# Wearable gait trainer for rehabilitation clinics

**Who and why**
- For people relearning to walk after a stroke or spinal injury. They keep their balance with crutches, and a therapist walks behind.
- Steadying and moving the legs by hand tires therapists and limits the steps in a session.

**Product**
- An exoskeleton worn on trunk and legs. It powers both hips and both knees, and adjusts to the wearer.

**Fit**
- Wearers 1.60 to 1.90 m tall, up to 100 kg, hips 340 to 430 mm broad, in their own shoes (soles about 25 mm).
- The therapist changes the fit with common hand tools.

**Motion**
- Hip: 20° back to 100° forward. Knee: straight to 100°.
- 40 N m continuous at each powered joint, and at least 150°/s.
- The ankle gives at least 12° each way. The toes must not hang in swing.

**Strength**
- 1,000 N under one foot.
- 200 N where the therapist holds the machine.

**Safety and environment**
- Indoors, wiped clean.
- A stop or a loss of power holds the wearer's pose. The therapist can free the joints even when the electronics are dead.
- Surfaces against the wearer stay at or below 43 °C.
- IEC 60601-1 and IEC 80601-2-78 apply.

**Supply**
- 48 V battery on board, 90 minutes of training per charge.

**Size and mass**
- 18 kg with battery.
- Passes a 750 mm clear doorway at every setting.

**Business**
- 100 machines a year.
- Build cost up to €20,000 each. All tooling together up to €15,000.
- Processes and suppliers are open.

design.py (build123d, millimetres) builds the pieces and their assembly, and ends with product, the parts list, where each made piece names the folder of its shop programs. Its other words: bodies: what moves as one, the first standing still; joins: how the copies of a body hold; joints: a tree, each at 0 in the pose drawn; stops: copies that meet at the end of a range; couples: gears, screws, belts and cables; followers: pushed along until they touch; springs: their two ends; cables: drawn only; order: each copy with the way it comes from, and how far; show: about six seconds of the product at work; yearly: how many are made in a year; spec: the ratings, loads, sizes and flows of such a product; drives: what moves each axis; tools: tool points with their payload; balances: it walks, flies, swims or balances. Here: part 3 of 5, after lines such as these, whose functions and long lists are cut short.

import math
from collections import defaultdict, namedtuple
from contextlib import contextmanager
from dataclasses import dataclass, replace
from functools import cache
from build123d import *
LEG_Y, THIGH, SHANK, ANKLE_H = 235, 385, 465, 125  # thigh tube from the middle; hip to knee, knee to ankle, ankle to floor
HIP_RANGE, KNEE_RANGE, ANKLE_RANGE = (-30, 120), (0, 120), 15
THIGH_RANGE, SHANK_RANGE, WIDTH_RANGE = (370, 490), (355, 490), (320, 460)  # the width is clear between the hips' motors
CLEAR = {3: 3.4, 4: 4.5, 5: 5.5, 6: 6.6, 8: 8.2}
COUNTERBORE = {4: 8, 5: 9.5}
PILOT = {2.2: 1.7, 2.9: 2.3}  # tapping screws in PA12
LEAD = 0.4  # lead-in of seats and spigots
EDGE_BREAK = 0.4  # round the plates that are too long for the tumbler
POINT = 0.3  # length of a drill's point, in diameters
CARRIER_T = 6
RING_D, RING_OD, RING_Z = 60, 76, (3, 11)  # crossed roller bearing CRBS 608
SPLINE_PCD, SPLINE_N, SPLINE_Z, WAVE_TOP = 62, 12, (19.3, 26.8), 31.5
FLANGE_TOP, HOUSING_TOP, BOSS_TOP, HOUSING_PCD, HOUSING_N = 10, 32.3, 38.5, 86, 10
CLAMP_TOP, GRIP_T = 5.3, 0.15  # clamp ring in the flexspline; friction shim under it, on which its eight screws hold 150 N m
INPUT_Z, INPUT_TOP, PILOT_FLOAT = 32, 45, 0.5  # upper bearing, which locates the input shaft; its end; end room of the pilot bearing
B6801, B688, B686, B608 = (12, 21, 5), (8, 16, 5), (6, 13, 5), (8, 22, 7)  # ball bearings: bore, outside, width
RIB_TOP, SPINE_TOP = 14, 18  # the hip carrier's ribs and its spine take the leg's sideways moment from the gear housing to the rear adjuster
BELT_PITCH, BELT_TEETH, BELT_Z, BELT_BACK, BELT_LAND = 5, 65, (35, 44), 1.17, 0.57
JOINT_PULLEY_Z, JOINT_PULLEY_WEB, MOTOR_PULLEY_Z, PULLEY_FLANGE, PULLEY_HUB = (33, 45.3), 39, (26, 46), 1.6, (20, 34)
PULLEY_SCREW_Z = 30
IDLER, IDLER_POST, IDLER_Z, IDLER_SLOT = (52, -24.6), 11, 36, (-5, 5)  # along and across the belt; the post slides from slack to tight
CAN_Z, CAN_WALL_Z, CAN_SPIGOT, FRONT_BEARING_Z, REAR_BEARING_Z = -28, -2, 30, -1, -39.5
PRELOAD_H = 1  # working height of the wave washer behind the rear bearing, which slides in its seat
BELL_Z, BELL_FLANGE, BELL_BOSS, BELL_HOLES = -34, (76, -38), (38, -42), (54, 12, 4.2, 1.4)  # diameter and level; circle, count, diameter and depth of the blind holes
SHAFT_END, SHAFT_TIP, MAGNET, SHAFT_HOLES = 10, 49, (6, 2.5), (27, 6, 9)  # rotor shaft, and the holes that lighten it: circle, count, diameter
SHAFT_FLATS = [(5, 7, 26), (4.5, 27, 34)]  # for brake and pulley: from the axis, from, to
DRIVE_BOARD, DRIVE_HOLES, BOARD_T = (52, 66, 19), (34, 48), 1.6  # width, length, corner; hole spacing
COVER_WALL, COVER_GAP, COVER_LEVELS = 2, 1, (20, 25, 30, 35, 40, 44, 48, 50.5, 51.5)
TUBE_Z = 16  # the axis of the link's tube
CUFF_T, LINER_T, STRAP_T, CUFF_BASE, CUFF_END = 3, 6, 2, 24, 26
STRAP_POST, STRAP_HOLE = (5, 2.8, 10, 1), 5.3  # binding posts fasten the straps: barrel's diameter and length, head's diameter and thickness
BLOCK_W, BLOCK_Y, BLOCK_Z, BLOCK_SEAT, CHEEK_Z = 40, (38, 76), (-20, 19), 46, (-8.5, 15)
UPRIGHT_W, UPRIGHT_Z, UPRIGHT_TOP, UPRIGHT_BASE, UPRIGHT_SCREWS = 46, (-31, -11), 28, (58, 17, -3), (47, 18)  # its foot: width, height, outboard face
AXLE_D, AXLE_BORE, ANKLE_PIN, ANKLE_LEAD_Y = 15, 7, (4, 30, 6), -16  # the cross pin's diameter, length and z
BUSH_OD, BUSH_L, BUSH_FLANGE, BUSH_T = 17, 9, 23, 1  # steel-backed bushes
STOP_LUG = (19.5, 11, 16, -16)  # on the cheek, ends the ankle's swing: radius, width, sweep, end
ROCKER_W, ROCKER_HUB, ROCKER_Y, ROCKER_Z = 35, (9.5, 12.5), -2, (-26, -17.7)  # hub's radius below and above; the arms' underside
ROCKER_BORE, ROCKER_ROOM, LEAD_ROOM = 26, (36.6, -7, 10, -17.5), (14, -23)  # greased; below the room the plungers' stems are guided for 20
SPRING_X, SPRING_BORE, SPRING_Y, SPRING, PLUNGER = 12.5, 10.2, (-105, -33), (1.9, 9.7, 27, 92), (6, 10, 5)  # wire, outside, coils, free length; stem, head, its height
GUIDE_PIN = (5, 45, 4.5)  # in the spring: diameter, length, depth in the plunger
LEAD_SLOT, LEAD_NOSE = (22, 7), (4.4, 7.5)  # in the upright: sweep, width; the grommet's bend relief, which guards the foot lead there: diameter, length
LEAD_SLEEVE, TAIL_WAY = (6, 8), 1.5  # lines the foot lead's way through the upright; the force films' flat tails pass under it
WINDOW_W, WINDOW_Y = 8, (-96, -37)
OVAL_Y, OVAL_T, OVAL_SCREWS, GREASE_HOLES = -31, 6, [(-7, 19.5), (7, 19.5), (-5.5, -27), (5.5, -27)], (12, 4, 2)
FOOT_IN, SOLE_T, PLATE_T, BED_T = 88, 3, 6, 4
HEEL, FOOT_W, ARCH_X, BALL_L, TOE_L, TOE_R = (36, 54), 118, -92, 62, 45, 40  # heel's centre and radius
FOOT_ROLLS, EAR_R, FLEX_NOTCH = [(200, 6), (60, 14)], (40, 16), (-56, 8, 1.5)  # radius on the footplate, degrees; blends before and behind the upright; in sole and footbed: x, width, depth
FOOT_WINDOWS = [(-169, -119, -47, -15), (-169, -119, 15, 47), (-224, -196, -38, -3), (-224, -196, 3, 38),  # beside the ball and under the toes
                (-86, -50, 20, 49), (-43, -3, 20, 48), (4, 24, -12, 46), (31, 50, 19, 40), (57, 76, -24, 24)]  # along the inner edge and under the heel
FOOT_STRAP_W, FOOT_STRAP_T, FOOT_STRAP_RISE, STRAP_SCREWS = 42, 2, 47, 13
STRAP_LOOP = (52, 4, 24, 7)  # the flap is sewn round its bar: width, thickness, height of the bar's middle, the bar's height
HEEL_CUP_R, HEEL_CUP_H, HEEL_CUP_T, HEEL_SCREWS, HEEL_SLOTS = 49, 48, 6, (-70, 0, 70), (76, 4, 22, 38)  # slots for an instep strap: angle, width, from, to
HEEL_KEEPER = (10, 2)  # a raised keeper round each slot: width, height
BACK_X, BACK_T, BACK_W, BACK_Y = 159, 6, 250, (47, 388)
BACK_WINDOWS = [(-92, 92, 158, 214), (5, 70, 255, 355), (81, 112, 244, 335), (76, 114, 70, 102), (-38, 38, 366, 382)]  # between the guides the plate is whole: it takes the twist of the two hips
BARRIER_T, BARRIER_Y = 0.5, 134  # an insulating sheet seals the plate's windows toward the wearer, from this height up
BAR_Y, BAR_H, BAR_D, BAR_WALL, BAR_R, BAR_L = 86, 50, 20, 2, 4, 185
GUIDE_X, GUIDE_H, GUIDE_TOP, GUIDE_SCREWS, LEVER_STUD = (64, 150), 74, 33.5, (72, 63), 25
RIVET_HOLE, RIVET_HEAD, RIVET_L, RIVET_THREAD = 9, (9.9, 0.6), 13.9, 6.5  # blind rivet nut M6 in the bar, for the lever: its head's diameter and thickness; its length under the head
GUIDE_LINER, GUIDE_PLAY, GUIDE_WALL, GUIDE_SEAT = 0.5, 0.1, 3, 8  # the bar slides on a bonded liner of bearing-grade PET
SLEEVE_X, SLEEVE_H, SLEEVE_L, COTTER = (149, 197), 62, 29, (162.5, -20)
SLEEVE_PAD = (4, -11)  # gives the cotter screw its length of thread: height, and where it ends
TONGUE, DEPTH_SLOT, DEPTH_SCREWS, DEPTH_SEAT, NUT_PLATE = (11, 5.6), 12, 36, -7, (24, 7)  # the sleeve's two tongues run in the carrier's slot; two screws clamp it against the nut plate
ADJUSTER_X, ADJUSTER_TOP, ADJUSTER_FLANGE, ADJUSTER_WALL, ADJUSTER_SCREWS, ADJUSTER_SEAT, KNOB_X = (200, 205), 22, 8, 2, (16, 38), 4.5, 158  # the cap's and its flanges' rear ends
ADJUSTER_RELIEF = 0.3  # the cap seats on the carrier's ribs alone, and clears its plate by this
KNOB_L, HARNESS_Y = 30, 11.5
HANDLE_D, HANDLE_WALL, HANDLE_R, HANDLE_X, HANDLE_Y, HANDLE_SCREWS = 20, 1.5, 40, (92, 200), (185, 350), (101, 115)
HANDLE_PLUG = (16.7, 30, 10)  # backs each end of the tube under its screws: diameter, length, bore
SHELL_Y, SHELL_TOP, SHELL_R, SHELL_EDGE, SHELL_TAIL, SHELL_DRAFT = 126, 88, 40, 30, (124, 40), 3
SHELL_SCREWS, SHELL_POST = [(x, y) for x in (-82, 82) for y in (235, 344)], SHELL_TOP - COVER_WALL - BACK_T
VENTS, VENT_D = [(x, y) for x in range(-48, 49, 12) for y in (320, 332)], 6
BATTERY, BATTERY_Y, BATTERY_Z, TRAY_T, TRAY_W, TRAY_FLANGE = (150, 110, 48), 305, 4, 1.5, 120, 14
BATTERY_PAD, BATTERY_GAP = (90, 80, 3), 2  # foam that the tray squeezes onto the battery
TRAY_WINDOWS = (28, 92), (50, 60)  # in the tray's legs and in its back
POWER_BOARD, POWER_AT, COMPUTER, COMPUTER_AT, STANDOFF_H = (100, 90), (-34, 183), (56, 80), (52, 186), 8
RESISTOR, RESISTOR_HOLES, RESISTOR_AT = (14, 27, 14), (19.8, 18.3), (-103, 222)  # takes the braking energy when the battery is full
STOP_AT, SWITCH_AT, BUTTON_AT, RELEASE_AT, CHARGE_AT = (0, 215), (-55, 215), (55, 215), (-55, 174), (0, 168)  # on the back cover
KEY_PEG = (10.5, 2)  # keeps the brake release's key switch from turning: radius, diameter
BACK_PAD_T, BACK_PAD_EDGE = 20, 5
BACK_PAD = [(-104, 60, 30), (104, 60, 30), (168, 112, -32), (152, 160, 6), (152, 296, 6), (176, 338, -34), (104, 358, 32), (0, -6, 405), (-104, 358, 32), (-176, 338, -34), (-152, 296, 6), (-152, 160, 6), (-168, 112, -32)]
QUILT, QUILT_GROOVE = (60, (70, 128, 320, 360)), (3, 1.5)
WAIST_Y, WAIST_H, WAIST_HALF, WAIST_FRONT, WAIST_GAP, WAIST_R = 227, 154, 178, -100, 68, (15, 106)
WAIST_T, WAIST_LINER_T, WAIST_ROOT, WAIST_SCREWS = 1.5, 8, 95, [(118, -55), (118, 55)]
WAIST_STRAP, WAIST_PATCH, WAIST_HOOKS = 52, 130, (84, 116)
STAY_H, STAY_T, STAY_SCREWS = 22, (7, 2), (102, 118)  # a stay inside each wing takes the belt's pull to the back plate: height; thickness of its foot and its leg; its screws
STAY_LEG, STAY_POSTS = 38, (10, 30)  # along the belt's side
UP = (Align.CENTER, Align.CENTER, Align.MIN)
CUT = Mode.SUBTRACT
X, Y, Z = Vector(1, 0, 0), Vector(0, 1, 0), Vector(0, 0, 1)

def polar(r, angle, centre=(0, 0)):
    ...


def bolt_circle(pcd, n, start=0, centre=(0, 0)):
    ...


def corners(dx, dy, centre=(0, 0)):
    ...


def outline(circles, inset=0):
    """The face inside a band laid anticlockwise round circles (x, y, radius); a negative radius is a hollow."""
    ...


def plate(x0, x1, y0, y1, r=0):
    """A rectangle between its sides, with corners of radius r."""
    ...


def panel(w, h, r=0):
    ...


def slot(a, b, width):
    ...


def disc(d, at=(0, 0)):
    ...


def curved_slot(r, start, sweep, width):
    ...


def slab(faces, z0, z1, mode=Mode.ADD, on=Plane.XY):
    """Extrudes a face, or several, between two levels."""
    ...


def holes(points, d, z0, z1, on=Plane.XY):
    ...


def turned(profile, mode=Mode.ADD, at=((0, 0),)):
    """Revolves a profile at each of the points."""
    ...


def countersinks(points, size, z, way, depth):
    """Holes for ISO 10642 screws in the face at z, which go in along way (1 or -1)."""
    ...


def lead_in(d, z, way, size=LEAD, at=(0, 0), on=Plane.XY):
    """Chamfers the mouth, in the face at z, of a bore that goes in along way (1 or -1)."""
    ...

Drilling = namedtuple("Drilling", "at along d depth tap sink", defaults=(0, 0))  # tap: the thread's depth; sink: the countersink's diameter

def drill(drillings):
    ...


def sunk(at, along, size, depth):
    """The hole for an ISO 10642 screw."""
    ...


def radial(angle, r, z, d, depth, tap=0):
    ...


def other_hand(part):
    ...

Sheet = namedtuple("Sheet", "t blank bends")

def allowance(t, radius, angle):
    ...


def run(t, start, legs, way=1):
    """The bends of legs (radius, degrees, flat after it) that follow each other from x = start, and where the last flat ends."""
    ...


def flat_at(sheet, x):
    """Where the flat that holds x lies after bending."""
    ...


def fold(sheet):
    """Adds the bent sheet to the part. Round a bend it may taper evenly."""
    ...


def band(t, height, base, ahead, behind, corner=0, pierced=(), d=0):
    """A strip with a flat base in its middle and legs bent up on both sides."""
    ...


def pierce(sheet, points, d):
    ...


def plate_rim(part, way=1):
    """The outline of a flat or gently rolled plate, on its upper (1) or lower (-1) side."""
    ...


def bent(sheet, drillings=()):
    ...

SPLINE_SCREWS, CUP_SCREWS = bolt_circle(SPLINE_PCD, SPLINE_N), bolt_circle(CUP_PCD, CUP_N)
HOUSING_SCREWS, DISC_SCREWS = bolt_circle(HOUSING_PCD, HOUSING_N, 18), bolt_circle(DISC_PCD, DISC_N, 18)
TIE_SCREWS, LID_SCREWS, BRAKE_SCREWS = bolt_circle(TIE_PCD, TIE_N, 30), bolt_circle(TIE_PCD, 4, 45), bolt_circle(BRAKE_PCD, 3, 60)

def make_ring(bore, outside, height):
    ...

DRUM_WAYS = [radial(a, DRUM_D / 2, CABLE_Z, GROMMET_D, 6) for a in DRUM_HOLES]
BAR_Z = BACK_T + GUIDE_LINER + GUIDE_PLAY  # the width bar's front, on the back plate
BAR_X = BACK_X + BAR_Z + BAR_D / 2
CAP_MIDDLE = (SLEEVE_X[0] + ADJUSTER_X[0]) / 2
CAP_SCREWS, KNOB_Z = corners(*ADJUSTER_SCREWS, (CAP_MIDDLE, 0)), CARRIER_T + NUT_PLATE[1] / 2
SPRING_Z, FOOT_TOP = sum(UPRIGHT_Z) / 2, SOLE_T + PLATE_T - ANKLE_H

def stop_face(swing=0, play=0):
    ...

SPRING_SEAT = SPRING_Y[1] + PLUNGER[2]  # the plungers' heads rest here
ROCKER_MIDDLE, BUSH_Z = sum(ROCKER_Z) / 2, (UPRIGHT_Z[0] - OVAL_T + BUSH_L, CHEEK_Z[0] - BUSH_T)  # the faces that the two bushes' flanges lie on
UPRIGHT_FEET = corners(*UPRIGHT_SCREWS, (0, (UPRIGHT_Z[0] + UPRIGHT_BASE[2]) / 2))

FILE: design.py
UPRIGHT_HOLES = [*(h for x in (-SPRING_X, SPRING_X) for h in (Drilling((x, FOOT_TOP, SPRING_Z), (0, 1, 0), SPRING_BORE, SPRING_SEAT - FOOT_TOP), Drilling((x, SPRING_SEAT, SPRING_Z), (0, 1, 0), PLUNGER[0] + 0.1, ROCKER_ROOM[1] - SPRING_SEAT + 3))),
                 *(Drilling((x, FOOT_TOP, z), (0, 1, 0), 5, 13, 11.5) for x, z in UPRIGHT_FEET), Drilling((0, FOOT_TOP, SPRING_Z), (0, 1, 0), LEAD_SLEEVE[1] + 0.1, LEAD_ROOM[1] - FOOT_TOP + 4),
                 Drilling((0, UPRIGHT_TOP, ROCKER_MIDDLE), (0, -1, 0), 4.5, UPRIGHT_TOP - ROCKER_BORE / 2 + 2)]
PRELOAD_THREAD = 15


def make_ankle_upright():
    r, x, y = UPRIGHT_W / 2, UPRIGHT_BASE[0] / 2, FOOT_TOP + UPRIGHT_BASE[1]
    half, (width, low, high, floor) = [(x - 1, FOOT_TOP + 1, 1), (x - 3, y - 5, 3), (r + 8, y + 7, -8)], ROCKER_ROOM
    with BuildPart() as upright:
        slab(outline([*half, (0, UPRIGHT_TOP - r, r), *((-x, y, r) for x, y, r in half[::-1])]), *UPRIGHT_Z)
        slab(outline([*half[:2], *((-x, y, r) for x, y, r in half[1::-1])]), UPRIGHT_Z[1], UPRIGHT_BASE[2])
        slab(disc(BUSH_FLANGE), UPRIGHT_Z[1], BUSH_Z[1])
        slab([disc(ROCKER_BORE), plate(-width / 2, width / 2, low, high, 3.2), plate(-LEAD_ROOM[0] / 2, LEAD_ROOM[0] / 2, LEAD_ROOM[1], 0, 3.2)], UPRIGHT_Z[0], floor, CUT)
        holes([(0, 0)], BUSH_OD, floor, BUSH_Z[1])
        lead_in(BUSH_OD, BUSH_Z[1], -1, BUSH_T)
        slab(curved_slot(-ANKLE_LEAD_Y, 270 - LEAD_SLOT[0] / 2, *LEAD_SLOT), floor, UPRIGHT_Z[1], CUT)  # the foot lead swings in it
        slab(stop_face(ANKLE_RANGE - 0.3, 0.2), STOP_LUG[3] - 0.5, UPRIGHT_Z[1], CUT)
        slab([slot((x, WINDOW_Y[0] + WINDOW_W / 2), (x, WINDOW_Y[1] - WINDOW_W / 2), WINDOW_W) for x in (-SPRING_X, SPRING_X)], *UPRIGHT_Z, CUT)
        holes([(0, FOOT_TOP + TAIL_WAY - 8)], 16, UPRIGHT_Z[0], SPRING_Z)
        holes(OVAL_SCREWS, 3, UPRIGHT_Z[0], UPRIGHT_Z[0] + 7)
        drill(UPRIGHT_HOLES)
        add([Solid.make_cone(SPRING_BORE / 2, 0, POINT * SPRING_BORE, Plane((x, SPRING_SEAT, SPRING_Z), z_dir=(0, 1, 0))) for x in (-SPRING_X, SPRING_X)], mode=CUT)
        holes([(x, SPRING_Z) for x in (-SPRING_X, SPRING_X)], 12, -FOOT_TOP - PRELOAD_THREAD, -FOOT_TOP, Plane.XZ)
    return upright.part


def make_ankle_plate():
    r, face = UPRIGHT_W / 2 - 0.5, UPRIGHT_Z[0] - OVAL_T
    with BuildPart() as oval:
        slab(slot((0, UPRIGHT_TOP - 0.5 - r), (0, OVAL_Y - 2 + r), 2 * r), face, UPRIGHT_Z[0])
        turned([(0, UPRIGHT_Z[0]), (ROCKER_BORE - 0.03, UPRIGHT_Z[0]), (ROCKER_BORE - 0.03, BUSH_Z[0] - LEAD), (ROCKER_BORE - 0.03 - 2 * LEAD, BUSH_Z[0]), (0, BUSH_Z[0])])  # takes the bush's load into the upright
        holes([(0, 0)], BUSH_OD, face + BUSH_T, BUSH_Z[0])
        lead_in(BUSH_OD, BUSH_Z[0], -1, BUSH_T)
        holes(bolt_circle(*GREASE_HOLES[:2]), GREASE_HOLES[2], face, face + BUSH_T)
        countersinks(OVAL_SCREWS, 3, face, 1, OVAL_T)
    return oval.part


AXLE_Z, AXLE_SEAT = (UPRIGHT_Z[0] - OVAL_T + BUSH_T + 0.5, CHEEK_Z[1] - 0.5), (4.1, 4.7, 6)  # the rocker's screw stands in this seat: width, length, floor
AXLE = [(AXLE_BORE, AXLE_Z[0]), (AXLE_D - 1, AXLE_Z[0]), (AXLE_D - 0.03, AXLE_Z[0] + 0.5), (AXLE_D - 0.03, AXLE_Z[1] - 0.5), (AXLE_D - 1, AXLE_Z[1]), (AXLE_BORE, AXLE_Z[1])]
AXLE_HOLES = [Drilling((-AXLE_D / 2, 0, ANKLE_PIN[2]), (1, 0, 0), ANKLE_PIN[0], AXLE_D)]


def make_ankle_axle():
    with BuildPart() as axle:
        turned(AXLE)
        slab(slot(*((0, ROCKER_MIDDLE + s * (AXLE_SEAT[1] - AXLE_SEAT[0]) / 2) for s in (-1, 1)), AXLE_SEAT[0]), -AXLE_D, -AXLE_SEAT[2], CUT, Plane.XZ)
        drill(AXLE_HOLES)
    return axle.part


ROCKER_SCREW = [Drilling((0, ROCKER_HUB[1], ROCKER_MIDDLE), (0, -1, 0), 4, 9, 7)]


def make_ankle_rocker():
    half = [(10.9, ROCKER_Y - 2.1, -2.1), (ROCKER_W / 2 + ROCKER_Y, 0, -ROCKER_Y)]
    with BuildPart() as rocker:
        slab(outline([(0, 0, ROCKER_HUB[0]), *half, (0, 0, ROCKER_HUB[1]), *((-x, y, r) for x, y, r in half[::-1])]), *ROCKER_Z)
        holes([(0, 0)], AXLE_D, *ROCKER_Z)
        drill(ROCKER_SCREW)
    return rocker.part


PLUNGER_L = ROCKER_Y - SPRING_Y[1]
PLUNGER_PIN = [(0, GUIDE_PIN[2]), (GUIDE_PIN[0] + 0.05, GUIDE_PIN[2]), (GUIDE_PIN[0] + 0.05, 0), (PLUNGER[1] - 0.6, 0), (PLUNGER[1], 0.3), (PLUNGER[1], PLUNGER[2]), (PLUNGER[0], PLUNGER[2] + POINT * (PLUNGER[1] - PLUNGER[0])), (PLUNGER[0], PLUNGER_L - 1.5), (PLUNGER[0] - 3, PLUNGER_L), (0, PLUNGER_L)]


def make_ankle_plunger():
    with BuildPart() as plunger:
        turned(PLUNGER_PIN)
    return plunger.part


def make_ankle_spring():
    return make_ring(SPRING[1] - 2 * SPRING[0], SPRING[1], SPRING_Y[1] - SPRING_Y[0])


def make_flanged_bush():
    with BuildPart() as bush:
        turned([(AXLE_D, BUSH_T), (BUSH_FLANGE, BUSH_T), (BUSH_FLANGE, 0), (BUSH_OD + 0.04, 0), (BUSH_OD + 0.04, BUSH_T + 0.6 - BUSH_L), (BUSH_OD - 0.4, BUSH_T - BUSH_L), (AXLE_D, BUSH_T - BUSH_L)])
    return bush.part


# ================================================================ foot
UPRIGHT_Y = -FOOT_IN - SPRING_Z  # the upright's middle on the footplate
FOOT_SCREWS = [(x, -FOOT_IN - z) for x, z in UPRIGHT_FEET]
HEEL_HOLES = [polar(HEEL_CUP_R, a, (HEEL[0], 0)) for a in HEEL_SCREWS]


def foot_run(t, above):
    """The two rolls of a layer whose top lies that far above the footplate's, the middle of its ball and its tip."""
    bends, tip = run(t, ARCH_X, [(r - above, a, flat) for (r, a), flat in zip(FOOT_ROLLS, (BALL_L, TOE_L))], -1)
    return bends, bends[0][0] - allowance(t, *bends[0][1:]) / 2 - BALL_L / 2, tip


def foot_outline(tip, heel=HEEL[1], ear=False):
    y, x, edge, (front, rear) = FOOT_W / 2, UPRIGHT_BASE[0] / 2 + 3, -FOOT_IN - UPRIGHT_BASE[2] - 2, EAR_R
    side = [(-x - front - 2, -y - front, -front), (6 - x, edge + 6, 6), (x - 6, edge + 6, 6), (*polar(HEEL[1] + rear + 0.1, -78, (HEEL[0], 0)), -rear)] if ear else [(ARCH_X + 6, 40 - y, 40)]
    return outline([(HEEL[0], 0, heel), (ARCH_X + 6, y - 40, 40), (tip + TOE_R, y - TOE_R, TOE_R), (tip + TOE_R, TOE_R - y, TOE_R), *side])


def flex_notch():
    x, width, depth = FLEX_NOTCH
    return plate(x - width / 2, x + width / 2, FOOT_W / 2 - 1 - depth, FOOT_W, 1)


def key_ways():
    """The holes through which a key sets the ankle's springs."""
    return [disc(7.5, (s * SPRING_X, UPRIGHT_Y)) for s in (-1, 1)]


def footplate_sheet():
    bends, _, tip = foot_run(PLATE_T, 0)
    with BuildSketch() as blank:  # it is whole from the upright to the ball, where the wearer's weight passes
        add(foot_outline(tip, ear=True))
        add([*key_ways(), *(plate(*sides, 8) for sides in FOOT_WINDOWS)], mode=CUT)
    return Sheet(PLATE_T, blank.sketch.face(), bends)


@cache
def ball_place():
    """The middle of the ball's flat, on the footplate's underside."""
    sheet, ball = footplate_sheet(), foot_run(PLATE_T, 0)[1]
    return flat_at(sheet, ball) * Pos(ball, 0, 0)


def strap_screws(side, proud=0):
    """In the plate's inner (1) or outer (-1) edge, from the middle of the ball."""
    return [(k * STRAP_SCREWS, side * (FOOT_W / 2 + proud), PLATE_T / 2) for k in (-1, 0, 1)]

def footplate_holes():
    edge = [Drilling(tuple((ball_place() * Pos(p)).position), (0, -s, 0), 3, 8.5, 7.5) for s in (-1, 1) for p in strap_screws(s)]
    return [*edge, *(sunk((*p, 0), (0, 0, 1), 5, PLATE_T) for p in FOOT_SCREWS), *(Drilling((*p, 0), (0, 0, 1), CLEAR[3], PLATE_T) for p in HEEL_HOLES)]


@cache
def make_left_footplate():
    with BuildPart() as part:
        fold(footplate_sheet())
        chamfer(plate_rim(part.part).edges(), EDGE_BREAK)  # the sole covers the lower edge
        drill(footplate_holes())
    return part.part


def make_right_footplate():
    return other_hand(make_left_footplate())


def sole_sheet():
    bends, _, tip = foot_run(SOLE_T, -PLATE_T)
    with BuildSketch() as blank:
        add(foot_outline(tip, ear=True))
        add([flex_notch(), *key_ways(), *(disc(6, p) for p in HEEL_HOLES)], mode=CUT)
    return Sheet(SOLE_T, blank.sketch.face(), bends)


@cache
def make_left_sole():
    return bent(sole_sheet())


def make_right_sole():
    return other_hand(make_left_sole())


def footbed_sheet():
    bends, ball, tip = foot_run(BED_T, BED_T)
    with BuildSketch() as blank:
        add(foot_outline(tip, HEEL_CUP_R - HEEL_CUP_T / 2 - 0.5))
        add([slot((x, s * 16), (x - 10, s * 36), 3) for x in (50, 20, -10, -40, -70, ball + 20, ball - 8) for s in (-1, 1)], mode=CUT)  # tread
    return Sheet(BED_T, blank.sketch.face(), bends)


def make_footbed():
    return bent(footbed_sheet())


def make_heel_cup():
    with BuildPart() as cup:
        slab(curved_slot(HEEL_CUP_R, -88, 176, HEEL_CUP_T).moved(Pos(HEEL[0], 0)), 0, HEEL_CUP_H)
        fillet(cup.faces().sort_by(Axis.Z)[-1].edges(), 2)
        holes(HEEL_HOLES, PILOT[2.9], 0, 12)
        for s in (-1, 1):
            wall, ends = Plane(Pos(HEEL[0], 0) * Rot(0, 0, s * HEEL_SLOTS[0]) * Location(Plane.YZ)), [(0, z) for z in HEEL_SLOTS[2:]]
            slab(slot(*ends, HEEL_KEEPER[0]), HEEL_CUP_R, HEEL_CUP_R + HEEL_CUP_T / 2 + HEEL_KEEPER[1], on=wall)
            slab(slot(*ends, HEEL_SLOTS[1]), 0, FOOT_W, CUT, wall)
    return cup.part


STRAP_R, STRAP_TAIL = FOOT_W / 2 - 8, 6
STRAP_CROWN = FOOT_STRAP_RISE + STRAP_R  # the strap's underside over the footplate's
STRAP_FLATS = [(STRAP_R - FOOT_W / 2 + 2 * FOOT_STRAP_T, FOOT_W / 2 - STRAP_R), (STRAP_R + FOOT_STRAP_T - FOOT_W / 2 - STRAP_LOOP[1], FOOT_W / 2 - STRAP_R)]  # from and to, on the crown: the strap's and the flap's
FLAP_WRAP = (STRAP_R + FOOT_STRAP_T, 40, 14)  # how the flap lies on the strap
FOOT_HOOKS = (FOOT_STRAP_W - 4, STRAP_FLATS[0][1] - STRAP_FLATS[0][0], [(*FLAP_WRAP[:2], 1)])


def foot_strap_sheet():
    flat, legs = STRAP_FLATS[0][1] - STRAP_FLATS[0][0], [(STRAP_R, 90, FOOT_STRAP_RISE - PLATE_T / 2 + STRAP_TAIL)]
    x = run(FOOT_STRAP_T, flat / 2, legs)[1] - STRAP_TAIL
    return band(FOOT_STRAP_T, FOOT_STRAP_W, flat, legs, [], 5, [(x, k * STRAP_SCREWS) for k in (-1, 0, 1)], CLEAR[3])


def make_foot_strap():
    return bent(foot_strap_sheet())


def strap_flap_sheet():
    legs = [(FLAP_WRAP[0], 90, FOOT_STRAP_RISE - STRAP_LOOP[2]), (STRAP_LOOP[1] / 2, 180, 18)]
    return band(FOOT_STRAP_T, FOOT_STRAP_W, STRAP_FLATS[1][1] - STRAP_FLATS[1][0], [FLAP_WRAP], legs, 5)


def make_strap_flap():
    return bent(strap_flap_sheet())


def make_strap_loop():
    (width, t, z, bar), half = STRAP_LOOP, FOOT_STRAP_W / 2 + 0.5
    with BuildPart() as loop:  # y runs up from the footplate's underside, z outward from its edge
        slab(plate(-width / 2, width / 2, PLATE_T / 2 - 5, z + bar - t / 2, 4), 0, t)
        slab(plate(-half, half, z - t - 0.5, z), 0, t, CUT)
        holes([(x, z) for x, _, z in strap_screws(-1)], CLEAR[3], 0, t)
        slab(disc(t, (z, t / 2)), -half, half, on=Plane.YZ)
    return loop.part


# ================================================================ pelvis: width bars and rear adjusters
BAR_END = LEG_Y - TUBE_Z  # the bar's outer end, from the middle
HIP_WIDTH = 2 * (BAR_END + BELL_BOSS[1])
WIDTH_TRAVEL = [(w - HIP_WIDTH) / 2 for w in WIDTH_RANGE]
LEVER_X = (sum(GUIDE_X) - sum(WIDTH_TRAVEL)) / 2  # the lever travels with the bar, which stays a closed tube for the hip's torque
GUIDE_SLOT = [LEVER_X + t for t in WIDTH_TRAVEL]  # its ends are the stops
BAR_NUT, BAR_NUT_SEAT = (LEVER_X - BAR_END, 0), BAR_D - RIVET_HEAD[1]
BAR_NOTCH = COTTER[0] + 4.1 - BACK_X - BAR_Z  # the cotter screw lies in it


def make_width_bar():
    with BuildPart() as bar:  # x = 0 is its outer end, z = 0 its front
        slab(plate(-BAR_H / 2, BAR_H / 2, 0, BAR_D, BAR_R), -BAR_L, 0, on=Plane.YZ)
        slab(plate(BAR_WALL - BAR_H / 2, BAR_H / 2 - BAR_WALL, BAR_WALL, BAR_D - BAR_WALL, BAR_R - BAR_WALL), -BAR_L, 0, CUT, Plane.YZ)
        holes([BAR_NUT], RIVET_HOLE, BAR_D / 2, BAR_D)
        holes([BAR_NUT], RIVET_HEAD[0] + 0.1, BAR_NUT_SEAT, BAR_D)  # the nut's head lies flush
        slab(plate(COTTER[1] - 4.1, COTTER[1] + 4.1, -BAR_H, BAR_H), 0, BAR_NOTCH, CUT)
    return bar.part


SLEEVE_GAP = (BAR_H / 2 + 0.15, COTTER[1] + 7)  # where the cotter screw crosses: half its width, its floor
SLEEVE_HOLES = [Drilling((COTTER[0], -SLEEVE_H / 2, COTTER[1]), (0, 1, 0), CLEAR[8], 12), Drilling((COTTER[0], SLEEVE_H / 2 + SLEEVE_PAD[0], COTTER[1]), (0, -1, 0), 8, 15, 13)]


CLAMP_SCREWS, CLAMP_WAY = [(sum(SLEEVE_X) / 2 + s * DEPTH_SCREWS / 2, 0) for s in (-1, 1)], 11


@cache
def make_left_adjuster_sleeve():
    (x0, x1), y = SLEEVE_X, DEPTH_SLOT / 2 - 0.05
    with BuildPart() as sleeve:
        slab(plate(*SLEEVE_X, -SLEEVE_H / 2, SLEEVE_H / 2, 4), -SLEEVE_L, 0)
        slab(plate(*SLEEVE_X, -SLEEVE_H / 2, SLEEVE_H / 2 + SLEEVE_PAD[0], 4), -SLEEVE_L, SLEEVE_PAD[1])
        slab([plate(x0, x0 + TONGUE[0] + 1, -y, y, 2.5), plate(x1 - TONGUE[0], x1, -y, y, 2.5)], 0, TONGUE[1])  # these carry the hip's torque
        slab(panel(BAR_D + 0.3, BAR_H + 0.3, 3.2).moved(Pos(BAR_X, 0)), -SLEEVE_L, 0, CUT)  # the bar is bonded in
        slab(plate(x0 - 10, BAR_X, -SLEEVE_GAP[0], SLEEVE_GAP[0]), -SLEEVE_L, SLEEVE_GAP[1], CUT)
        slab(plate(x0 - 10, x1 + 10, -CLAMP_WAY / 2, CLAMP_WAY / 2), -SLEEVE_L, DEPTH_SEAT, CUT)  # the clamping screws' heads and their key
        holes(CLAMP_SCREWS, CLEAR[6], DEPTH_SEAT, TONGUE[1])
        drill(SLEEVE_HOLES)
    return sleeve.part


def make_right_adjuster_sleeve():
    return other_hand(make_left_adjuster_sleeve())


def make_nut_plate():
    with BuildPart() as nut:
        slab(plate(*SLEEVE_X, -NUT_PLATE[0] / 2, NUT_PLATE[0] / 2, 2), CARRIER_T, CARRIER_T + NUT_PLATE[1])
        slab(slot(*((x + s * 11, 0) for (x, _), s in zip(CLAMP_SCREWS, (1, -1))), 8), CARRIER_T, CARRIER_T + NUT_PLATE[1], CUT)  # the harness
        holes(CLAMP_SCREWS, 6, CARRIER_T, CARRIER_T + NUT_PLATE[1])
    return nut.part


ADJUSTER_H = SLEEVE_H + 0.4 + 2 * ADJUSTER_FLANGE
ADJUSTER_HOLES = [Drilling((KNOB_X, s * ADJUSTER_H / 2, KNOB_Z), (0, -s, 0), 5, ADJUSTER_FLANGE + 4, ADJUSTER_FLANGE + 2.5) for s in (-1, 1)]


def make_adjuster_cap():
    x, y, wall, roof = SLEEVE_X[0], SLEEVE_H / 2 + 0.2, ADJUSTER_WALL, ADJUSTER_TOP - 2
    with BuildPart() as cap:
        slab(plate(x, ADJUSTER_X[1], -ADJUSTER_H / 2, ADJUSTER_H / 2, 3), -3, ADJUSTER_TOP + 3)
        slab(plate(100, 250, -y, y), -3, CARRIER_T + ADJUSTER_RELIEF, CUT)
        slab(plate(100, 250, -y, y), ADJUSTER_TOP, ADJUSTER_TOP + 3, CUT)
        slab(plate(ADJUSTER_X[0], 250, -y, y, 3.2), CARRIER_T, ADJUSTER_TOP, CUT)
        slab(plate(100, ADJUSTER_X[0] - wall, -y, y, 3.2), CARRIER_T, roof, CUT)  # ribs, nut plate and harness pass in at its front
        slab(plate(KNOB_X + 6, ADJUSTER_X[0] - wall, wall - ADJUSTER_H / 2, ADJUSTER_H / 2 - wall, 3.2), -3, roof, CUT)
        slab([slot(*CAP_SCREWS[k:k + 2], 10.5) for k in (0, 2)], RIB_TOP, roof)
        holes(CAP_SCREWS, CLEAR[4], RIB_TOP, ADJUSTER_TOP)
        holes(CAP_SCREWS, COUNTERBORE[4], ADJUSTER_TOP - ADJUSTER_SEAT, ADJUSTER_TOP)
        holes([(CAP_MIDDLE, 0)], 4, roof, ADJUSTER_TOP)  # the nut plate's place is seen through it
        drill(ADJUSTER_HOLES)
    return cap.part


def make_thumb_screw():
    with BuildPart() as screw:
        turned([(0, -KNOB_L), (5, -KNOB_L), (5, 0), (13, 0), (13, 10), (22, 11), (22, 15), (20, 16), (0, 16)])
    return screw.part


GUIDE_HOLES = corners(*GUIDE_SCREWS, (sum(GUIDE_X) / 2, 0))
GUIDE_WAY = [size + 2 * (GUIDE_PLAY + GUIDE_LINER) for size in (BAR_H, BAR_D)]


def guide_slot():
    return slot((GUIDE_SLOT[0] + 0.15, 0), (GUIDE_SLOT[1] - 0.15, 0), 6.4)


def make_bar_guide():
    y = GUIDE_WAY[0] / 2
    with BuildPart() as guide:
        slab(plate(*GUIDE_X, -GUIDE_H / 2, GUIDE_H / 2, 4), BACK_T, GUIDE_TOP)
        slab(plate(0, 200, -y, y), BACK_T, BACK_T + GUIDE_WAY[1], CUT)
        slab([plate(GUIDE_X[0] + 14, GUIDE_X[1] - 14, *sorted((s * (y + GUIDE_WALL), s * GUIDE_H)), 7) for s in (-1, 1)], BACK_T, GUIDE_TOP, CUT)
        slab(guide_slot(), BACK_T, GUIDE_TOP, CUT)
        holes(GUIDE_HOLES, CLEAR[5], BACK_T, GUIDE_TOP)
        holes(GUIDE_HOLES, COUNTERBORE[5], GUIDE_TOP - GUIDE_SEAT, GUIDE_TOP)
    return guide.part


def guide_liner_sheet():
    wide, deep = (size + 2 * (GUIDE_PLAY - BAR_R) for size in (BAR_H, BAR_D))
    legs = [(BAR_R, 90, deep), (BAR_R, 90, wide / 2 - 3.5)]  # the lever's screw passes between its ends
    return band(GUIDE_LINER, GUIDE_X[1] - GUIDE_X[0], wide, legs, legs)


def make_guide_liner():
    return bent(guide_liner_sheet())


def make_clamping_lever():
    with BuildPart() as lever:
        for x, z, w, h in ((0, 14, 8.7, 7), (13.5, 17, 7.6, 5.9), (29, 24, 9, 6.2), (45, 27, 9.5, 5.6)):
            with BuildSketch(Plane((x, 0, z), x_dir=(0, 1, 0), z_dir=(1, 0, 0))):
                Ellipse(w / 2, h / 2)
        loft()
        turned([*shank(6, LEVER_STUD), (6, 0), (10, 0), (10, 4), (14, 4), (12.3, 19), (10, 20), (0, 20)])
    return lever.part


def make_rivet_nut():
    (head, top), body, neck = RIVET_HEAD, RIVET_HOLE - 0.1, RIVET_THREAD - RIVET_L
    with BuildPart() as nut:  # drawn as it is sold; setting folds its neck to a collar behind the wall
        turned([(7.2, top), (head, top), (head, 0), (body, 0), (body, 0.4 - RIVET_L), (body - 0.8, -RIVET_L), (6, -RIVET_L), (6, neck), (7.2, neck)])
    return nut.part


# ================================================================ back unit
def both_sides(points):
    return [(s * x, y) for x, y in points for s in (-1, 1)]


def board_holes(size, at=(0, 0)):
    return corners(size[0] - 9, size[1] - 9, at)


TRAY_SCREWS = corners(TRAY_W - 24, BATTERY[1] + 0.6 + 4 * TRAY_T + TRAY_FLANGE + 1, (0, BATTERY_Y))


BELT_SCREWS = {4: WAIST_SCREWS, 5: [(x, 0) for x in STAY_SCREWS]}
BELT_TAPS = {d: both_sides([(x, WAIST_Y + y) for x, y in points]) for d, points in BELT_SCREWS.items()}
BACK_TAPS = {5: both_sides([(x, BAR_Y + y) for x, y in GUIDE_HOLES] + [(x, y) for x in HANDLE_SCREWS for y in HANDLE_Y]) + BELT_TAPS[5], 4: TRAY_SCREWS + SHELL_SCREWS + BELT_TAPS[4],
             3: board_holes(POWER_BOARD, POWER_AT) + board_holes(COMPUTER, COMPUTER_AT) + corners(*RESISTOR_HOLES, RESISTOR_AT)[::2]}
BACK_HOLES = [Drilling((*p, BACK_T), (0, 0, -1), d, BACK_T + 4, BACK_T + 2) for d, points in BACK_TAPS.items() for p in points]


def back_plate_sheet():
    x, wide, (y0, y1) = BACK_W / 2, GUIDE_X[1], BACK_Y
    half = [(wide - 5, y0 + 5, 5), (wide - 5, SHELL_Y - 6, 5), (x + 7, SHELL_Y + 7, -7), (x - SHELL_R, y1 - SHELL_R, SHELL_R)]
    with BuildSketch() as blank:
        add(outline(half + [(-x, y, r) for x, y, r in half[::-1]]))
        add([plate(*sorted((s * x0, s * x1)), y0, y1, 7) for x0, x1, y0, y1 in BACK_WINDOWS for s in (1, -1)[:1 + (x0 > 0)]], mode=CUT)
    return Sheet(BACK_T, blank.sketch.face(), [])


def make_back_plate():
    with BuildPart() as back:
        fold(back_plate_sheet())
        chamfer(plate_rim(back.part).edges() + plate_rim(back.part, -1).edges(), EDGE_BREAK)
        slab(panel(BATTERY[0] + 0.6, BATTERY[1] + 0.6, 7).moved(Pos(0, BATTERY_Y)), BATTERY_Z, BACK_T, CUT)
        drill(BACK_HOLES)
    return back.part


def back_barrier_sheet():
    x, r = BACK_W / 2, SHELL_R
    sheet = Sheet(BARRIER_T, outline([(x - 3, BARRIER_Y + 3, 3), (x - r, BACK_Y[1] - r, r), (r - x, BACK_Y[1] - r, r), (3 - x, BARRIER_Y + 3, 3)]), [])
    for d, points in BELT_TAPS.items():
        sheet = pierce(sheet, points, CLEAR[d])
    return sheet


def make_back_barrier():
    return bent(back_barrier_sheet())


HANDLE_SPAN = HANDLE_Y[1] - HANDLE_Y[0]
HANDLE_HOLES = [Drilling((x, s * HANDLE_SPAN / 2, HANDLE_D / 2), (0, 0, -1), CLEAR[5], HANDLE_D) for x in HANDLE_SCREWS for s in (-1, 1)]


def make_handle():
    y = HANDLE_SPAN / 2
    with BuildPart() as handle:
        with BuildLine():
            FilletPolyline((HANDLE_X[0], -y), (HANDLE_X[1], -y), (HANDLE_X[1], y), (HANDLE_X[0], y), radius=HANDLE_R)
        with BuildSketch(Plane((HANDLE_X[0], -y, 0), z_dir=(1, 0, 0))):
            Circle(HANDLE_D / 2)
            Circle(HANDLE_D / 2 - HANDLE_WALL, mode=CUT)
        sweep()
        drill(HANDLE_HOLES)
    return handle.part


PLUG_PIN = [(HANDLE_PLUG[2], 0), (HANDLE_PLUG[0], 0), (HANDLE_PLUG[0], HANDLE_PLUG[1] - 1), (HANDLE_PLUG[0] - 2, HANDLE_PLUG[1]), (HANDLE_PLUG[2], HANDLE_PLUG[1])]
PLUG_HOLES = [radial(0, HANDLE_PLUG[0] / 2, x - HANDLE_X[0], CLEAR[5], HANDLE_D) for x in HANDLE_SCREWS]


def make_handle_plug():
    with BuildPart() as plug:
        turned(PLUG_PIN)
        drill(PLUG_HOLES)
    return plug.part


def back_skin(inset, below=0):
    """The back cover's body, or with an inset the room in it; below carries its sides on past the rim."""
    edge, bottom = inset - below * math.tan(math.radians(SHELL_DRAFT)), Plane.XY.offset(BACK_T - below)
    x, tail = BACK_W / 2 - edge, SHELL_TAIL[0] / 2 - edge
    with BuildPart() as body:
        extrude(bottom * plate(-x, x, SHELL_Y + edge, BACK_Y[1] - edge, SHELL_R - edge), SHELL_TOP - inset - bottom.origin.Z, taper=SHELL_DRAFT)
        fillet(body.faces().sort_by(Axis.Z)[-1].edges(), SHELL_EDGE - inset)
    with BuildPart() as low:  # hides the harnesses between the width bars
        extrude(bottom * plate(-tail, tail, BACK_Y[0] + edge, SHELL_Y + 30, 14 - edge), SHELL_TAIL[1] - inset - bottom.origin.Z, taper=SHELL_DRAFT)
        fillet(low.faces().sort_by(Axis.Z)[-1].edges(), 9 - inset)
        add(body.part)
    return low.part


SHELL_HOLES = [Drilling((*p, SHELL_TOP), (0, 0, -1), d, 5) for d, points in ((16.3, [STOP_AT, SWITCH_AT, BUTTON_AT, RELEASE_AT]), (8.3, [CHARGE_AT]), (KEY_PEG[1] + 0.2, [polar(KEY_PEG[0], 0, RELEASE_AT)]), (CLEAR[4], SHELL_SCREWS), (VENT_D, VENTS)) for p in points]
SHELL_NOTCHES = [*((y, HANDLE_D + 1, BACK_T + HANDLE_D + 0.6) for y in HANDLE_Y), (BAR_Y, BAR_H + 1.2, BAR_Z + BAR_D + 0.6)]  # middle, width, top


def make_back_cover():
    with BuildPart() as cover:
        add(back_skin(0))
        add(back_skin(COVER_WALL), mode=CUT)
        slab([plate(y - w / 2, y + w / 2, 0, top) for y, w, top in SHELL_NOTCHES], -BACK_W, BACK_W, CUT, Plane.YZ)
        drill(SHELL_HOLES)
    return cover.part


def battery_tray_sheet():
    rise = BATTERY_Z + BATTERY[2] + BATTERY_GAP - BACK_T - 3 * TRAY_T
    legs = [(TRAY_T, 90, rise), (TRAY_T, -90, TRAY_FLANGE)]
    base = BATTERY[1] + 0.6 - 2 * TRAY_T
    x = run(TRAY_T, base / 2, legs)[1] - TRAY_FLANGE / 2 + 0.5
    sheet, leg = band(TRAY_T, TRAY_W, base, legs, legs, 4, corners(2 * x, TRAY_W - 24), CLEAR[4]), base / 2 + allowance(TRAY_T, TRAY_T, 90) + rise / 2
    with BuildSketch() as blank:
        add(sheet.blank)
        add([panel(*TRAY_WINDOWS[0], 6).moved(Pos(s * leg, 0)) for s in (-1, 1)] + [panel(*TRAY_WINDOWS[1], 6)], mode=CUT)
    return sheet._replace(blank=blank.sketch.face())


def make_battery_tray():
    return bent(battery_tray_sheet())


def make_battery():
    with BuildPart() as pack:
        slab(panel(*BATTERY[:2], 8), 0, BATTERY[2])
        fillet(pack.faces().sort_by(Axis.Z)[-1].edges(), 3)
    return pack.part


def make_power_board():
    with BuildPart() as board:
        slab(panel(*POWER_BOARD, 3), 0, BOARD_T)
        holes(board_holes(POWER_BOARD), 3.2, 0, BOARD_T)
    return board.part


def make_computer():
    with BuildPart() as board:
        slab(panel(*COMPUTER, 3), 0, BOARD_T)
        holes(board_holes(COMPUTER), 3.2, 0, BOARD_T)
        slab(panel(36, 36), BOARD_T, 12)  # heat sink on the processor
        slab([plate(x - 1, x + 1, -18, 18) for x in range(-14, 15, 4)], 5, 12, CUT)
        slab([plate(-16, -2, 28, 36), plate(2, 16, 28, 36)], BOARD_T, 9)  # power and CAN sockets
    return board.part


def make_brake_resistor():
    feet = corners(*RESISTOR_HOLES)[::2]
    with BuildPart() as body:
        slab(panel(*RESISTOR[:2]), 0, RESISTOR[2])
        slab([slot(p, (0, p[1]), 8) for p in feet], 0, 2)
        holes(feet, 3.2, 0, 2)
        slab(disc(2, (0, RESISTOR[2] / 2)), -RESISTOR[1] / 2 - 8, RESISTOR[1] / 2 + 8, on=Plane.XZ)  # solder tags
    return body.part


def make_standoff(d, across_flats, height):
    with BuildPart() as post:
        with BuildSketch():
            RegularPolygon(across_flats / 2, 6, major_radius=False)
        extrude(amount=height)
        slab(disc(d), -6, 0)
        holes([(0, 0)], d, height - 2 * d, height)
    return post.part


def make_stop_switch():
    with BuildPart() as body:
        turned([(0, -28), (15.5, -28), (15.5, -9.5), (16, -9.5), (16, 0), (20, 0), (20, 5), (13, 5), (13, 13), (27, 13), (30, 15), (30, 21), (27, 25), (18, 27), (0, 27)])
        slab([panel(2.8, 0.5).moved(Pos(*p)) for p in [*corners(8.8, 9), (0, -4.5), (0, 4.5)]], -34, -28)
    return body.part


def make_push_button():
    with BuildPart() as body:
        turned([(0, -26), (15, -26), (15, -15), (16, -15), (16, 0), (18, 0), (18, 1.2), (16.4, 2), (12.4, 2), (12.4, 1.5), (12, 1.5), (12, 2.3), (0, 2.3)])
        slab([panel(0.5, 2.8).moved(Pos(x, 0)) for x in (-4, 4)], -33, -26)
    return body.part


def make_key_switch():
    with BuildPart() as body:
        turned([(0, -26), (15, -26), (15, -15), (16, -15), (16, 0), (24, 0), (24, 1.5), (20, 4), (12.4, 4), (12.4, 3.4), (12, 3.4), (12, 4.3), (0, 4.3)])
        slab(panel(6, 1.6), -8, 5, CUT)  # for the key, which the therapist carries
        slab(disc(KEY_PEG[1], (KEY_PEG[0], 0)), 0.2 - COVER_WALL, 0)
        slab([panel(0.5, 2.8).moved(Pos(x, 0)) for x in (-4, 4)], -33, -26)
    return body.part


def make_charge_socket():
    with BuildPart() as socket:
        turned([(0, -13), (6.5, -13), (6.5, -8), (8, -8), (8, 0), (10, 0), (10, 2), (5.6, 2), (5.6, -7), (2, -7), (2, 1), (0, 1)])
    return socket.part


# ================================================================ pad and belt
def quilting():
    return [((-170, y), (170, y)) for y in QUILT[1]] + [((k * QUILT[0], 20), (k * QUILT[0], 410)) for k in (-1.5, -0.5, 0.5, 1.5)]


PAD_HOLES = [Drilling((*p, 0), (0, 0, 1), 10, WAIST_T + 3.5) for p in BELT_TAPS[4]]  # for the heads of the belt's screws
PAD_RECESS = BARRIER_T + WAIST_T + STAY_T[0]  # for the belt's stays


def stay_recesses():
    return [plate(*sorted((s * (WAIST_ROOT - 2), s * WAIST_HALF)), WAIST_Y - STAY_H / 2 - 1, WAIST_Y + STAY_H / 2 + 1, 5.5) for s in (-1, 1)]


def make_back_pad():
    with BuildPart() as pad:  # z runs forward from the back plate
        slab(outline(BACK_PAD), 0, BACK_PAD_T)
        fillet(pad.faces().sort_by(Axis.Z)[-1].edges(), BACK_PAD_EDGE)
        for seam in quilting():
            slab(slot(*seam, QUILT_GROOVE[0]), BACK_PAD_T - QUILT_GROOVE[1], BACK_PAD_T, CUT)
        slab(stay_recesses(), 0, PAD_RECESS, CUT)
        drill(PAD_HOLES)
    return pad.part


WAIST_CORNER = BACK_X - BARRIER_T - WAIST_T - WAIST_R[0]  # where the belt's straight side begins
WAIST_SIDE = WAIST_CORNER - WAIST_FRONT - WAIST_R[1] - WAIST_T  # its length
WAIST_BEND = WAIST_HALF - WAIST_R[1] - WAIST_T  # where its front is straight again


def belt_wing_sheet():
    legs, root = [(WAIST_R[0], 90, WAIST_SIDE), (WAIST_R[1], 90, WAIST_BEND - WAIST_GAP / 2)], WAIST_HALF - WAIST_T - WAIST_R[0] - WAIST_ROOT
    bends, end = run(WAIST_T, root, legs)
    sheet = Sheet(WAIST_T, plate(0, end, -WAIST_H / 2, WAIST_H / 2, 20), bends)
    for d, points in BELT_SCREWS.items():
        sheet = pierce(sheet, [(x - WAIST_ROOT, y) for x, y in points], CLEAR[d])
    return pierce(sheet, [(root + allowance(WAIST_T, *legs[0][:2]) + along, 0) for along in STAY_POSTS], STRAP_HOLE)


STAY_X = WAIST_HALF - WAIST_T  # its outer face
STAY_HOLES = [*(sunk((x, STAY_T[0], 0), (0, -1, 0), 5, STAY_T[0]) for x in STAY_SCREWS), *(Drilling((STAY_X, WAIST_R[0] + along, 0), (-1, 0, 0), STRAP_HOLE, STAY_T[1] + 1) for along in STAY_POSTS)]


def make_belt_stay():
    (foot, leg), r, tip = STAY_T, WAIST_R[0], WAIST_R[0] + STAY_LEG
    with BuildPart() as stay:  # x runs outboard, y forward
        slab(outline([(WAIST_ROOT + 0.5, 0.5, 0.5), (STAY_X - r, r, r), (STAY_X - 0.5, tip - 0.5, 0.5), (STAY_X - leg + 0.5, tip - 0.5, 0.5), (STAY_X - leg - 12, r + 1, -12),
                      (STAY_SCREWS[1] + 8, foot - 3, 3), (WAIST_ROOT + 0.5, foot - 0.5, 0.5)]), -STAY_H / 2, STAY_H / 2)
        drill(STAY_HOLES)
    return stay.part


def make_belt_wing():
    return bent(belt_wing_sheet())


def belt_liner_sheet():
    bends, end = run(WAIST_LINER_T, WAIST_SIDE, [(WAIST_R[1] - WAIST_LINER_T, 90, WAIST_BEND - WAIST_GAP / 2)])
    return Sheet(WAIST_LINER_T, plate(0, end, -WAIST_H / 2, WAIST_H / 2, 20), bends)


def make_belt_liner():
    return bent(belt_liner_sheet())


def belt_strap_sheet():
    legs = [(WAIST_R[1] + WAIST_T, 90, WAIST_SIDE)]
    (front, end), (back, _) = run(STRAP_T, WAIST_BEND, legs), run(STRAP_T, -WAIST_BEND, legs, -1)
    x, y, top = end - WAIST_SIDE + 5, WAIST_STRAP / 2, WAIST_PATCH / 2
    low = [(x - 4.5, -y - 4, -4), (x + 14, 14 - top, 14), (end - 8, 8 - top, 8)]
    half = low + [(x, -y, r) for x, y, r in low[::-1]]
    return pierce(Sheet(STRAP_T, outline(half + [(-x, -y, r) for x, y, r in half]), front + back), [(end - along, 0) for along in STAY_POSTS], CLEAR[4])


def make_belt_strap():
    return bent(belt_strap_sheet())


# ================================================================ screws, nuts and pins; all screws in metal go in with medium thread locker
def socket(across_flats, top, depth):
    with BuildSketch() as key:
        RegularPolygon(across_flats / 2, 6, major_radius=False)
    slab(key.sketch.face(), top - depth, top, CUT)


def shank(d, length):
    return [(0, -length), (0.76 * d, -length), (d, 0.12 * d - length)]


def make_cap_screw(d, length):
    head, key = {3: (5.5, 2.5), 4: (7, 3), 5: (8.5, 4), 6: (10, 5), 8: (13, 6)}[d]
    with BuildPart() as screw:
        turned([*shank(d, length), (d, 0), (head, 0), (head, 0.9 * d), (head - 0.17 * d, d), (0, d)])
        socket(key, d, 0.55 * d)
    return screw.part


def make_button_screw(d, length):
    head, key = {3: (5.7, 2), 4: (7.6, 2.5), 5: (9.5, 3), 6: (10.5, 4)}[d]
    with BuildPart() as screw:
        turned([*shank(d, length), (d, 0), (head, 0), (head, 0.08 * d), (0.9 * head, 0.24 * d), (0.7 * head, 0.43 * d), (0.48 * head, 0.55 * d), (0, 0.55 * d)])
        socket(key, 0.55 * d, 0.35 * d)
    return screw.part


def make_sunk_screw(d, length):
    with BuildPart() as screw:
        turned([*shank(d, length), (d, -0.62 * d), (2.24 * d, 0), (0, 0)])
        socket({3: 2, 4: 2.5, 5: 3}[d], 0, 0.4 * d)
    return screw.part


def make_hex_screw(d, length):
    with BuildPart() as screw:
        with BuildSketch():
            RegularPolygon({5: 8}[d] / 2, 6, major_radius=False)
        extrude(amount=0.7 * d)
        turned([*shank(d, length), (d, 0), (0, 0)])
    return screw.part


def make_set_screw(d, length):
    with BuildPart() as screw:
        turned([(0, -length), (d - 1, -length), (d, 0.5 - length), (d, 0), (0, 0)])
        socket(d / 2, 0, 0.39 * length)
    return screw.part


def make_tapping_screw(d, length):
    with BuildPart() as screw:
        turned([(0, -length), (0.2 * d, -length), (d, 0.8 * d - length), (d, 0), (1.9 * d, 0), (1.9 * d, 0.48 * d), (1.25 * d, 0.83 * d), (0, 0.83 * d)])
        for w, h in ((d, 0.22 * d), (0.22 * d, d)):
            slab(panel(w, h), 0.4 * d, d, CUT)
    return screw.part


def make_nut(d, across_flats, height):
    with BuildPart() as nut:
        with BuildSketch():
            RegularPolygon(across_flats / 2, 6, major_radius=False)
            Circle(d / 2, mode=CUT)
        extrude(amount=height)
    return nut.part


def make_pin(d, length):
    with BuildPart() as pin:
        turned([(0, 0), (0.8 * d, 0), (d, 0.1 * d), (d, length - 0.1 * d), (0.8 * d, length), (0, length)])
    return pin.part


def make_spring_pin(d, length):
    with BuildPart() as pin:
        with Locations((0, 0, -length / 2)):
            Cylinder(d / 2, length)
            chamfer(pin.edges().filter_by(GeomType.CIRCLE), 0.75, 0.1 * d)
            Hole(0.3 * d)
        slab(plate(-0.06 * d, 0.06 * d, -d, 0), -length, 0, CUT)
    return pin.part


def make_puck(d, height):
    with BuildPart() as puck:
        Cylinder(d / 2, height, align=UP)
    return puck.part


def make_grommet(d, bore, length, nose=None):
    with BuildPart() as grommet:
        turned([(bore, 0.8), (d + 2, 0.8), (d + 2, 0), (d + 0.25, 0), (d + 0.25, 0.5 - length), (d - 0.6, -length), (bore, -length)])  # its hole squeezes it
        if nose:
            turned([(bore, 0), (nose[0], 0), nose, (bore, nose[1])])
    return grommet.part


def make_insert(d, length):
    with BuildPart() as insert:
        turned([(d, 0), (d + 1, 0), (d + 1, -length), (d, -length)])
    return insert.part


# ================================================================ putting it together
placed, bodies, order = defaultdict(list), defaultdict(list), []
joins, joints, stops, couples, followers, springs, drives, cables = ([] for _ in range(8))
benches = [order]


def axes(origin, x, z):
    return Location(Plane(origin, x_dir=x, z_dir=z))


@dataclass(frozen=True)
class Frame:
    """Axes on one body. They are worked out for the left side; what is set in those of the right side is mirrored."""
    body: str
    place: Location
    side: str = "left"

    def __mul__(self, move):
        return replace(self, place=self.place * move)

    def on(self, body):
        return replace(self, body=f"{self.side} {body}")

    @property
    def hand(self):
        return 1 if self.side == "left" else -1

    def handed(self, piece):
        return f"{self.side.title()} {piece}"

    def at(self, *point):
        x, y, z = (self.place * Pos(*point)).position
        return [round(v, 4) for v in (x, self.hand * y, z)]

    def way(self, direction):
        return [round((b - a) / 1000, 6) for a, b in zip(self.at(0, 0, 0), self.at(*(1000 * Vector(direction).normalized())))]

    def turning(self, direction):
        """The axis about which both sides turn alike."""
        return self.way(self.hand * direction)

    def lay(self, piece, flip=False):
        """Places a copy and gives its name. flip: the piece is symmetric about its YZ plane, not its XZ plane."""
        placed[piece].append(axes(self.at(0, 0, 0), self.way(self.hand * X if flip else X), self.way(Z)))
        bodies[self.body].append(name := f"{piece}-{len(placed[piece])}")
        return name

    def step(self, copies, way=None, travel=60):
        benches[-1].append({"put": copies} | ({} if way is None else {"from": self.way(way), "travel": travel}))

    def put(self, piece, way=None, travel=60, flip=False, **joined):
        """Places a copy that comes from way, and joins it: press=copy, glue=copy."""
        self.step([name := self.lay(piece, flip)], way, travel)
        joins.extend([name, other, how] for how, other in joined.items())
        return name

    def screw(self, piece, points, way=Z, travel=60, z=None):
        """Places fasteners whose heads look along way."""
        names = [(self * Location(Plane(p if z is None else (*p, z), z_dir=way))).lay(piece) for p in points]
        self.step(names, way, travel)
        return names

    @contextmanager
    def aside(self, name, way=None, travel=100):
        """What is put inside this block is built on a bench of its own, and then comes from way."""
        name = f"{self.body} {name}"
        benches.append([])
        yield
        steps = benches.pop()
        benches[-1].append({"group": name, "steps": steps})
        self.step(["@" + name], way, travel)

    def joint(self, name, kind, moves, axis, **words):
        joints.append({"name": (name := f"{self.side} {name}"), "type": kind, "on": self.body, "moves": moves.body, "at": self.at(0, 0, 0), "axis": self.turning(axis) if kind == "hinge" else self.way(axis), **words})
        return name

    def by(self, point, direction):
        return [self.body, self.at(*point), self.way(direction)]


def bearing(piece, outside, inside, z, way, travel=60):
    """Puts in both rings of a bearing; each turns with its own body."""
    rings = [(frame * Pos(0, 0, z)).lay(f"{piece} {ring} ring") for frame, ring in ((outside, "outer"), (inside, "inner"))]
    outside.step(rings, way, travel)
    return rings


def fit(how, *pairs):
    joins.extend([a, b, how] for a, b in pairs)


def limits(joint, span, copies):
    stops.extend({"joint": joint, "at": end, "between": pair} for end, pair in zip(span, copies))

def actuator(fixed, rotor):
    """The motor in its housing; gives the stator and the rotor."""
    with fixed.aside("actuator", -Z):
        housing = fixed.put("Stator housing")
        fixed.step([stator := fixed.lay("Stator"), fixed.lay("Stator windings")], -Z)
        with rotor.aside("with bearings", -Z, 100):
            shaft = rotor.put("Rotor shaft")
            magnets = rotor.put("Rotor", Z, 80, glue=shaft)
            (rotor * Pos(0, 0, SHAFT_TIP - MAGNET[1])).put("Encoder magnet", Z, glue=shaft)
            front = bearing("Motor bearing", fixed, rotor, FRONT_BEARING_Z, Z)
            rear = bearing("Motor bearing", fixed, rotor, REAR_BEARING_Z, -Z)
        with fixed.aside("end bell", -Z):
            fixed.put("End bell")
            (fixed * Pos(0, 0, REAR_BEARING_Z - PRELOAD_H)).put("Wave washer", Z)
    fixed.screw("Cap screw M3x40", TIE_SCREWS, -Z, z=BELL_Z)
    fit("glue", (stator, housing))
    fit("press", (front[1], shaft), (rear[1], shaft))  # both outer rings slide in
    return stator, magnets


def reducer(fixed, shaft, output):
    """The strain wave gear with its housing, input shaft and output bearing; gives the wave generator and the flexspline."""
    with fixed.aside("reducer", Z):
        housing = fixed.put("Gear housing")
        upper = bearing("Input bearing", fixed, shaft, INPUT_Z, -Z)
        fixed.put("Circular spline", -Z)
        fixed.screw("Cap screw M3x12", SPLINE_SCREWS, -Z, z=SPLINE_Z[0])
        (fixed * Pos(0, 0, RING_Z[1])).put("Outer ring shim", -Z)
        with output.aside("hub", -Z):  # all of it slides into the housing, while the shaft is turned to find the mesh
            hub = output.put("Output hub")
            (output * Pos(0, 0, RING_Z[1])).put("Inner ring shim", -Z)
            rollers = bearing("Joint bearing", fixed, output, 0, -Z)
            output.put("Friction shim", Z)
            cup = output.put("Flexspline", Z)
            output.put("Clamp ring", Z)
            output.screw("Cap screw M3x12", CUP_SCREWS, z=CLAMP_TOP)
            with shaft.aside("shaft", Z):
                spindle = shaft.put("Input shaft")
                lower = bearing("Pilot bearing", output, shaft, CLAMP_TOP - B686[2], -Z)
                shaft.put("Wave generator key", X)
                plug = shaft.put("Wave generator", Z)
                (shaft * Pos(0, 0, WAVE_TOP)).put("Shim", Z)
    fixed.screw("Cap screw M3x10", HOUSING_SCREWS, z=FLANGE_TOP)
    fit("press", (rollers[1], hub), (lower[1], spindle))
    fit("glue", (rollers[0], housing), (upper[0], housing))  # retaining compound takes up the play of their seats, and holds the input bearing against the wave generator's pull
    return plug, cup


def belt_stage(fixed, drum, shaft, rotor, m):
    """Pulleys, belt and idler, and the ring round the motor's pulley; gives the couple's copies."""
    small = rotor.put("Motor pulley", Z)
    rotor.screw("Set screw M4x5", [(SHAFT_FLATS[1][0] + 5, 0, PULLEY_SCREW_Z)], X, 30)
    with drum.aside("belt housing", Z):
        ring = drum.put("Belt housing")
        fit("press", *((drum.screw(piece, [hole.at], -Vector(hole.along), 10)[0], ring) for piece, hole in zip(m.ways, DRUM_WAYS)))  # one housing serves all four joints
    (shaft * Pos(0, 0, INPUT_Z + B688[2])).put("Spacer", Z)
    shaft.put("Pulley key", Z)
    large = shaft.put("Joint pulley", Z)
    shaft.screw("Large washer M3", [(0, 0, JOINT_PULLEY_Z[1])])
    shaft.screw("Button screw M3x8", [(0, 0, JOINT_PULLEY_Z[1] + 1)])
    run = fixed if fixed.side == "left" else fixed * Pos(0, 0, sum(BELT_Z)) * Rot(180, 0, 0)
    benches[-1].append({"put": [belt := run.lay("Timing belt")], "in_place": "wound"})  # it is endless: it goes on with the joint pulley, before the idler
    idler = fixed * Pos(*IDLER)
    with idler.aside("idler", Z):
        idler.put(f"{m.name.title()} idler post")
        (idler * Pos(0, 0, IDLER_Z)).put("Idler", Z)
        idler.screw("Large washer M3", [(0, 0, IDLER_Z + B608[2])])
        idler.screw("Button screw M3x8", [(0, 0, IDLER_Z + B608[2] + 1)])
    idler.screw(f"Button screw M4x{m.deck + 6}", [(0, 0, 0)], -Z)
    return {"between": [small, large], "belt": belt}
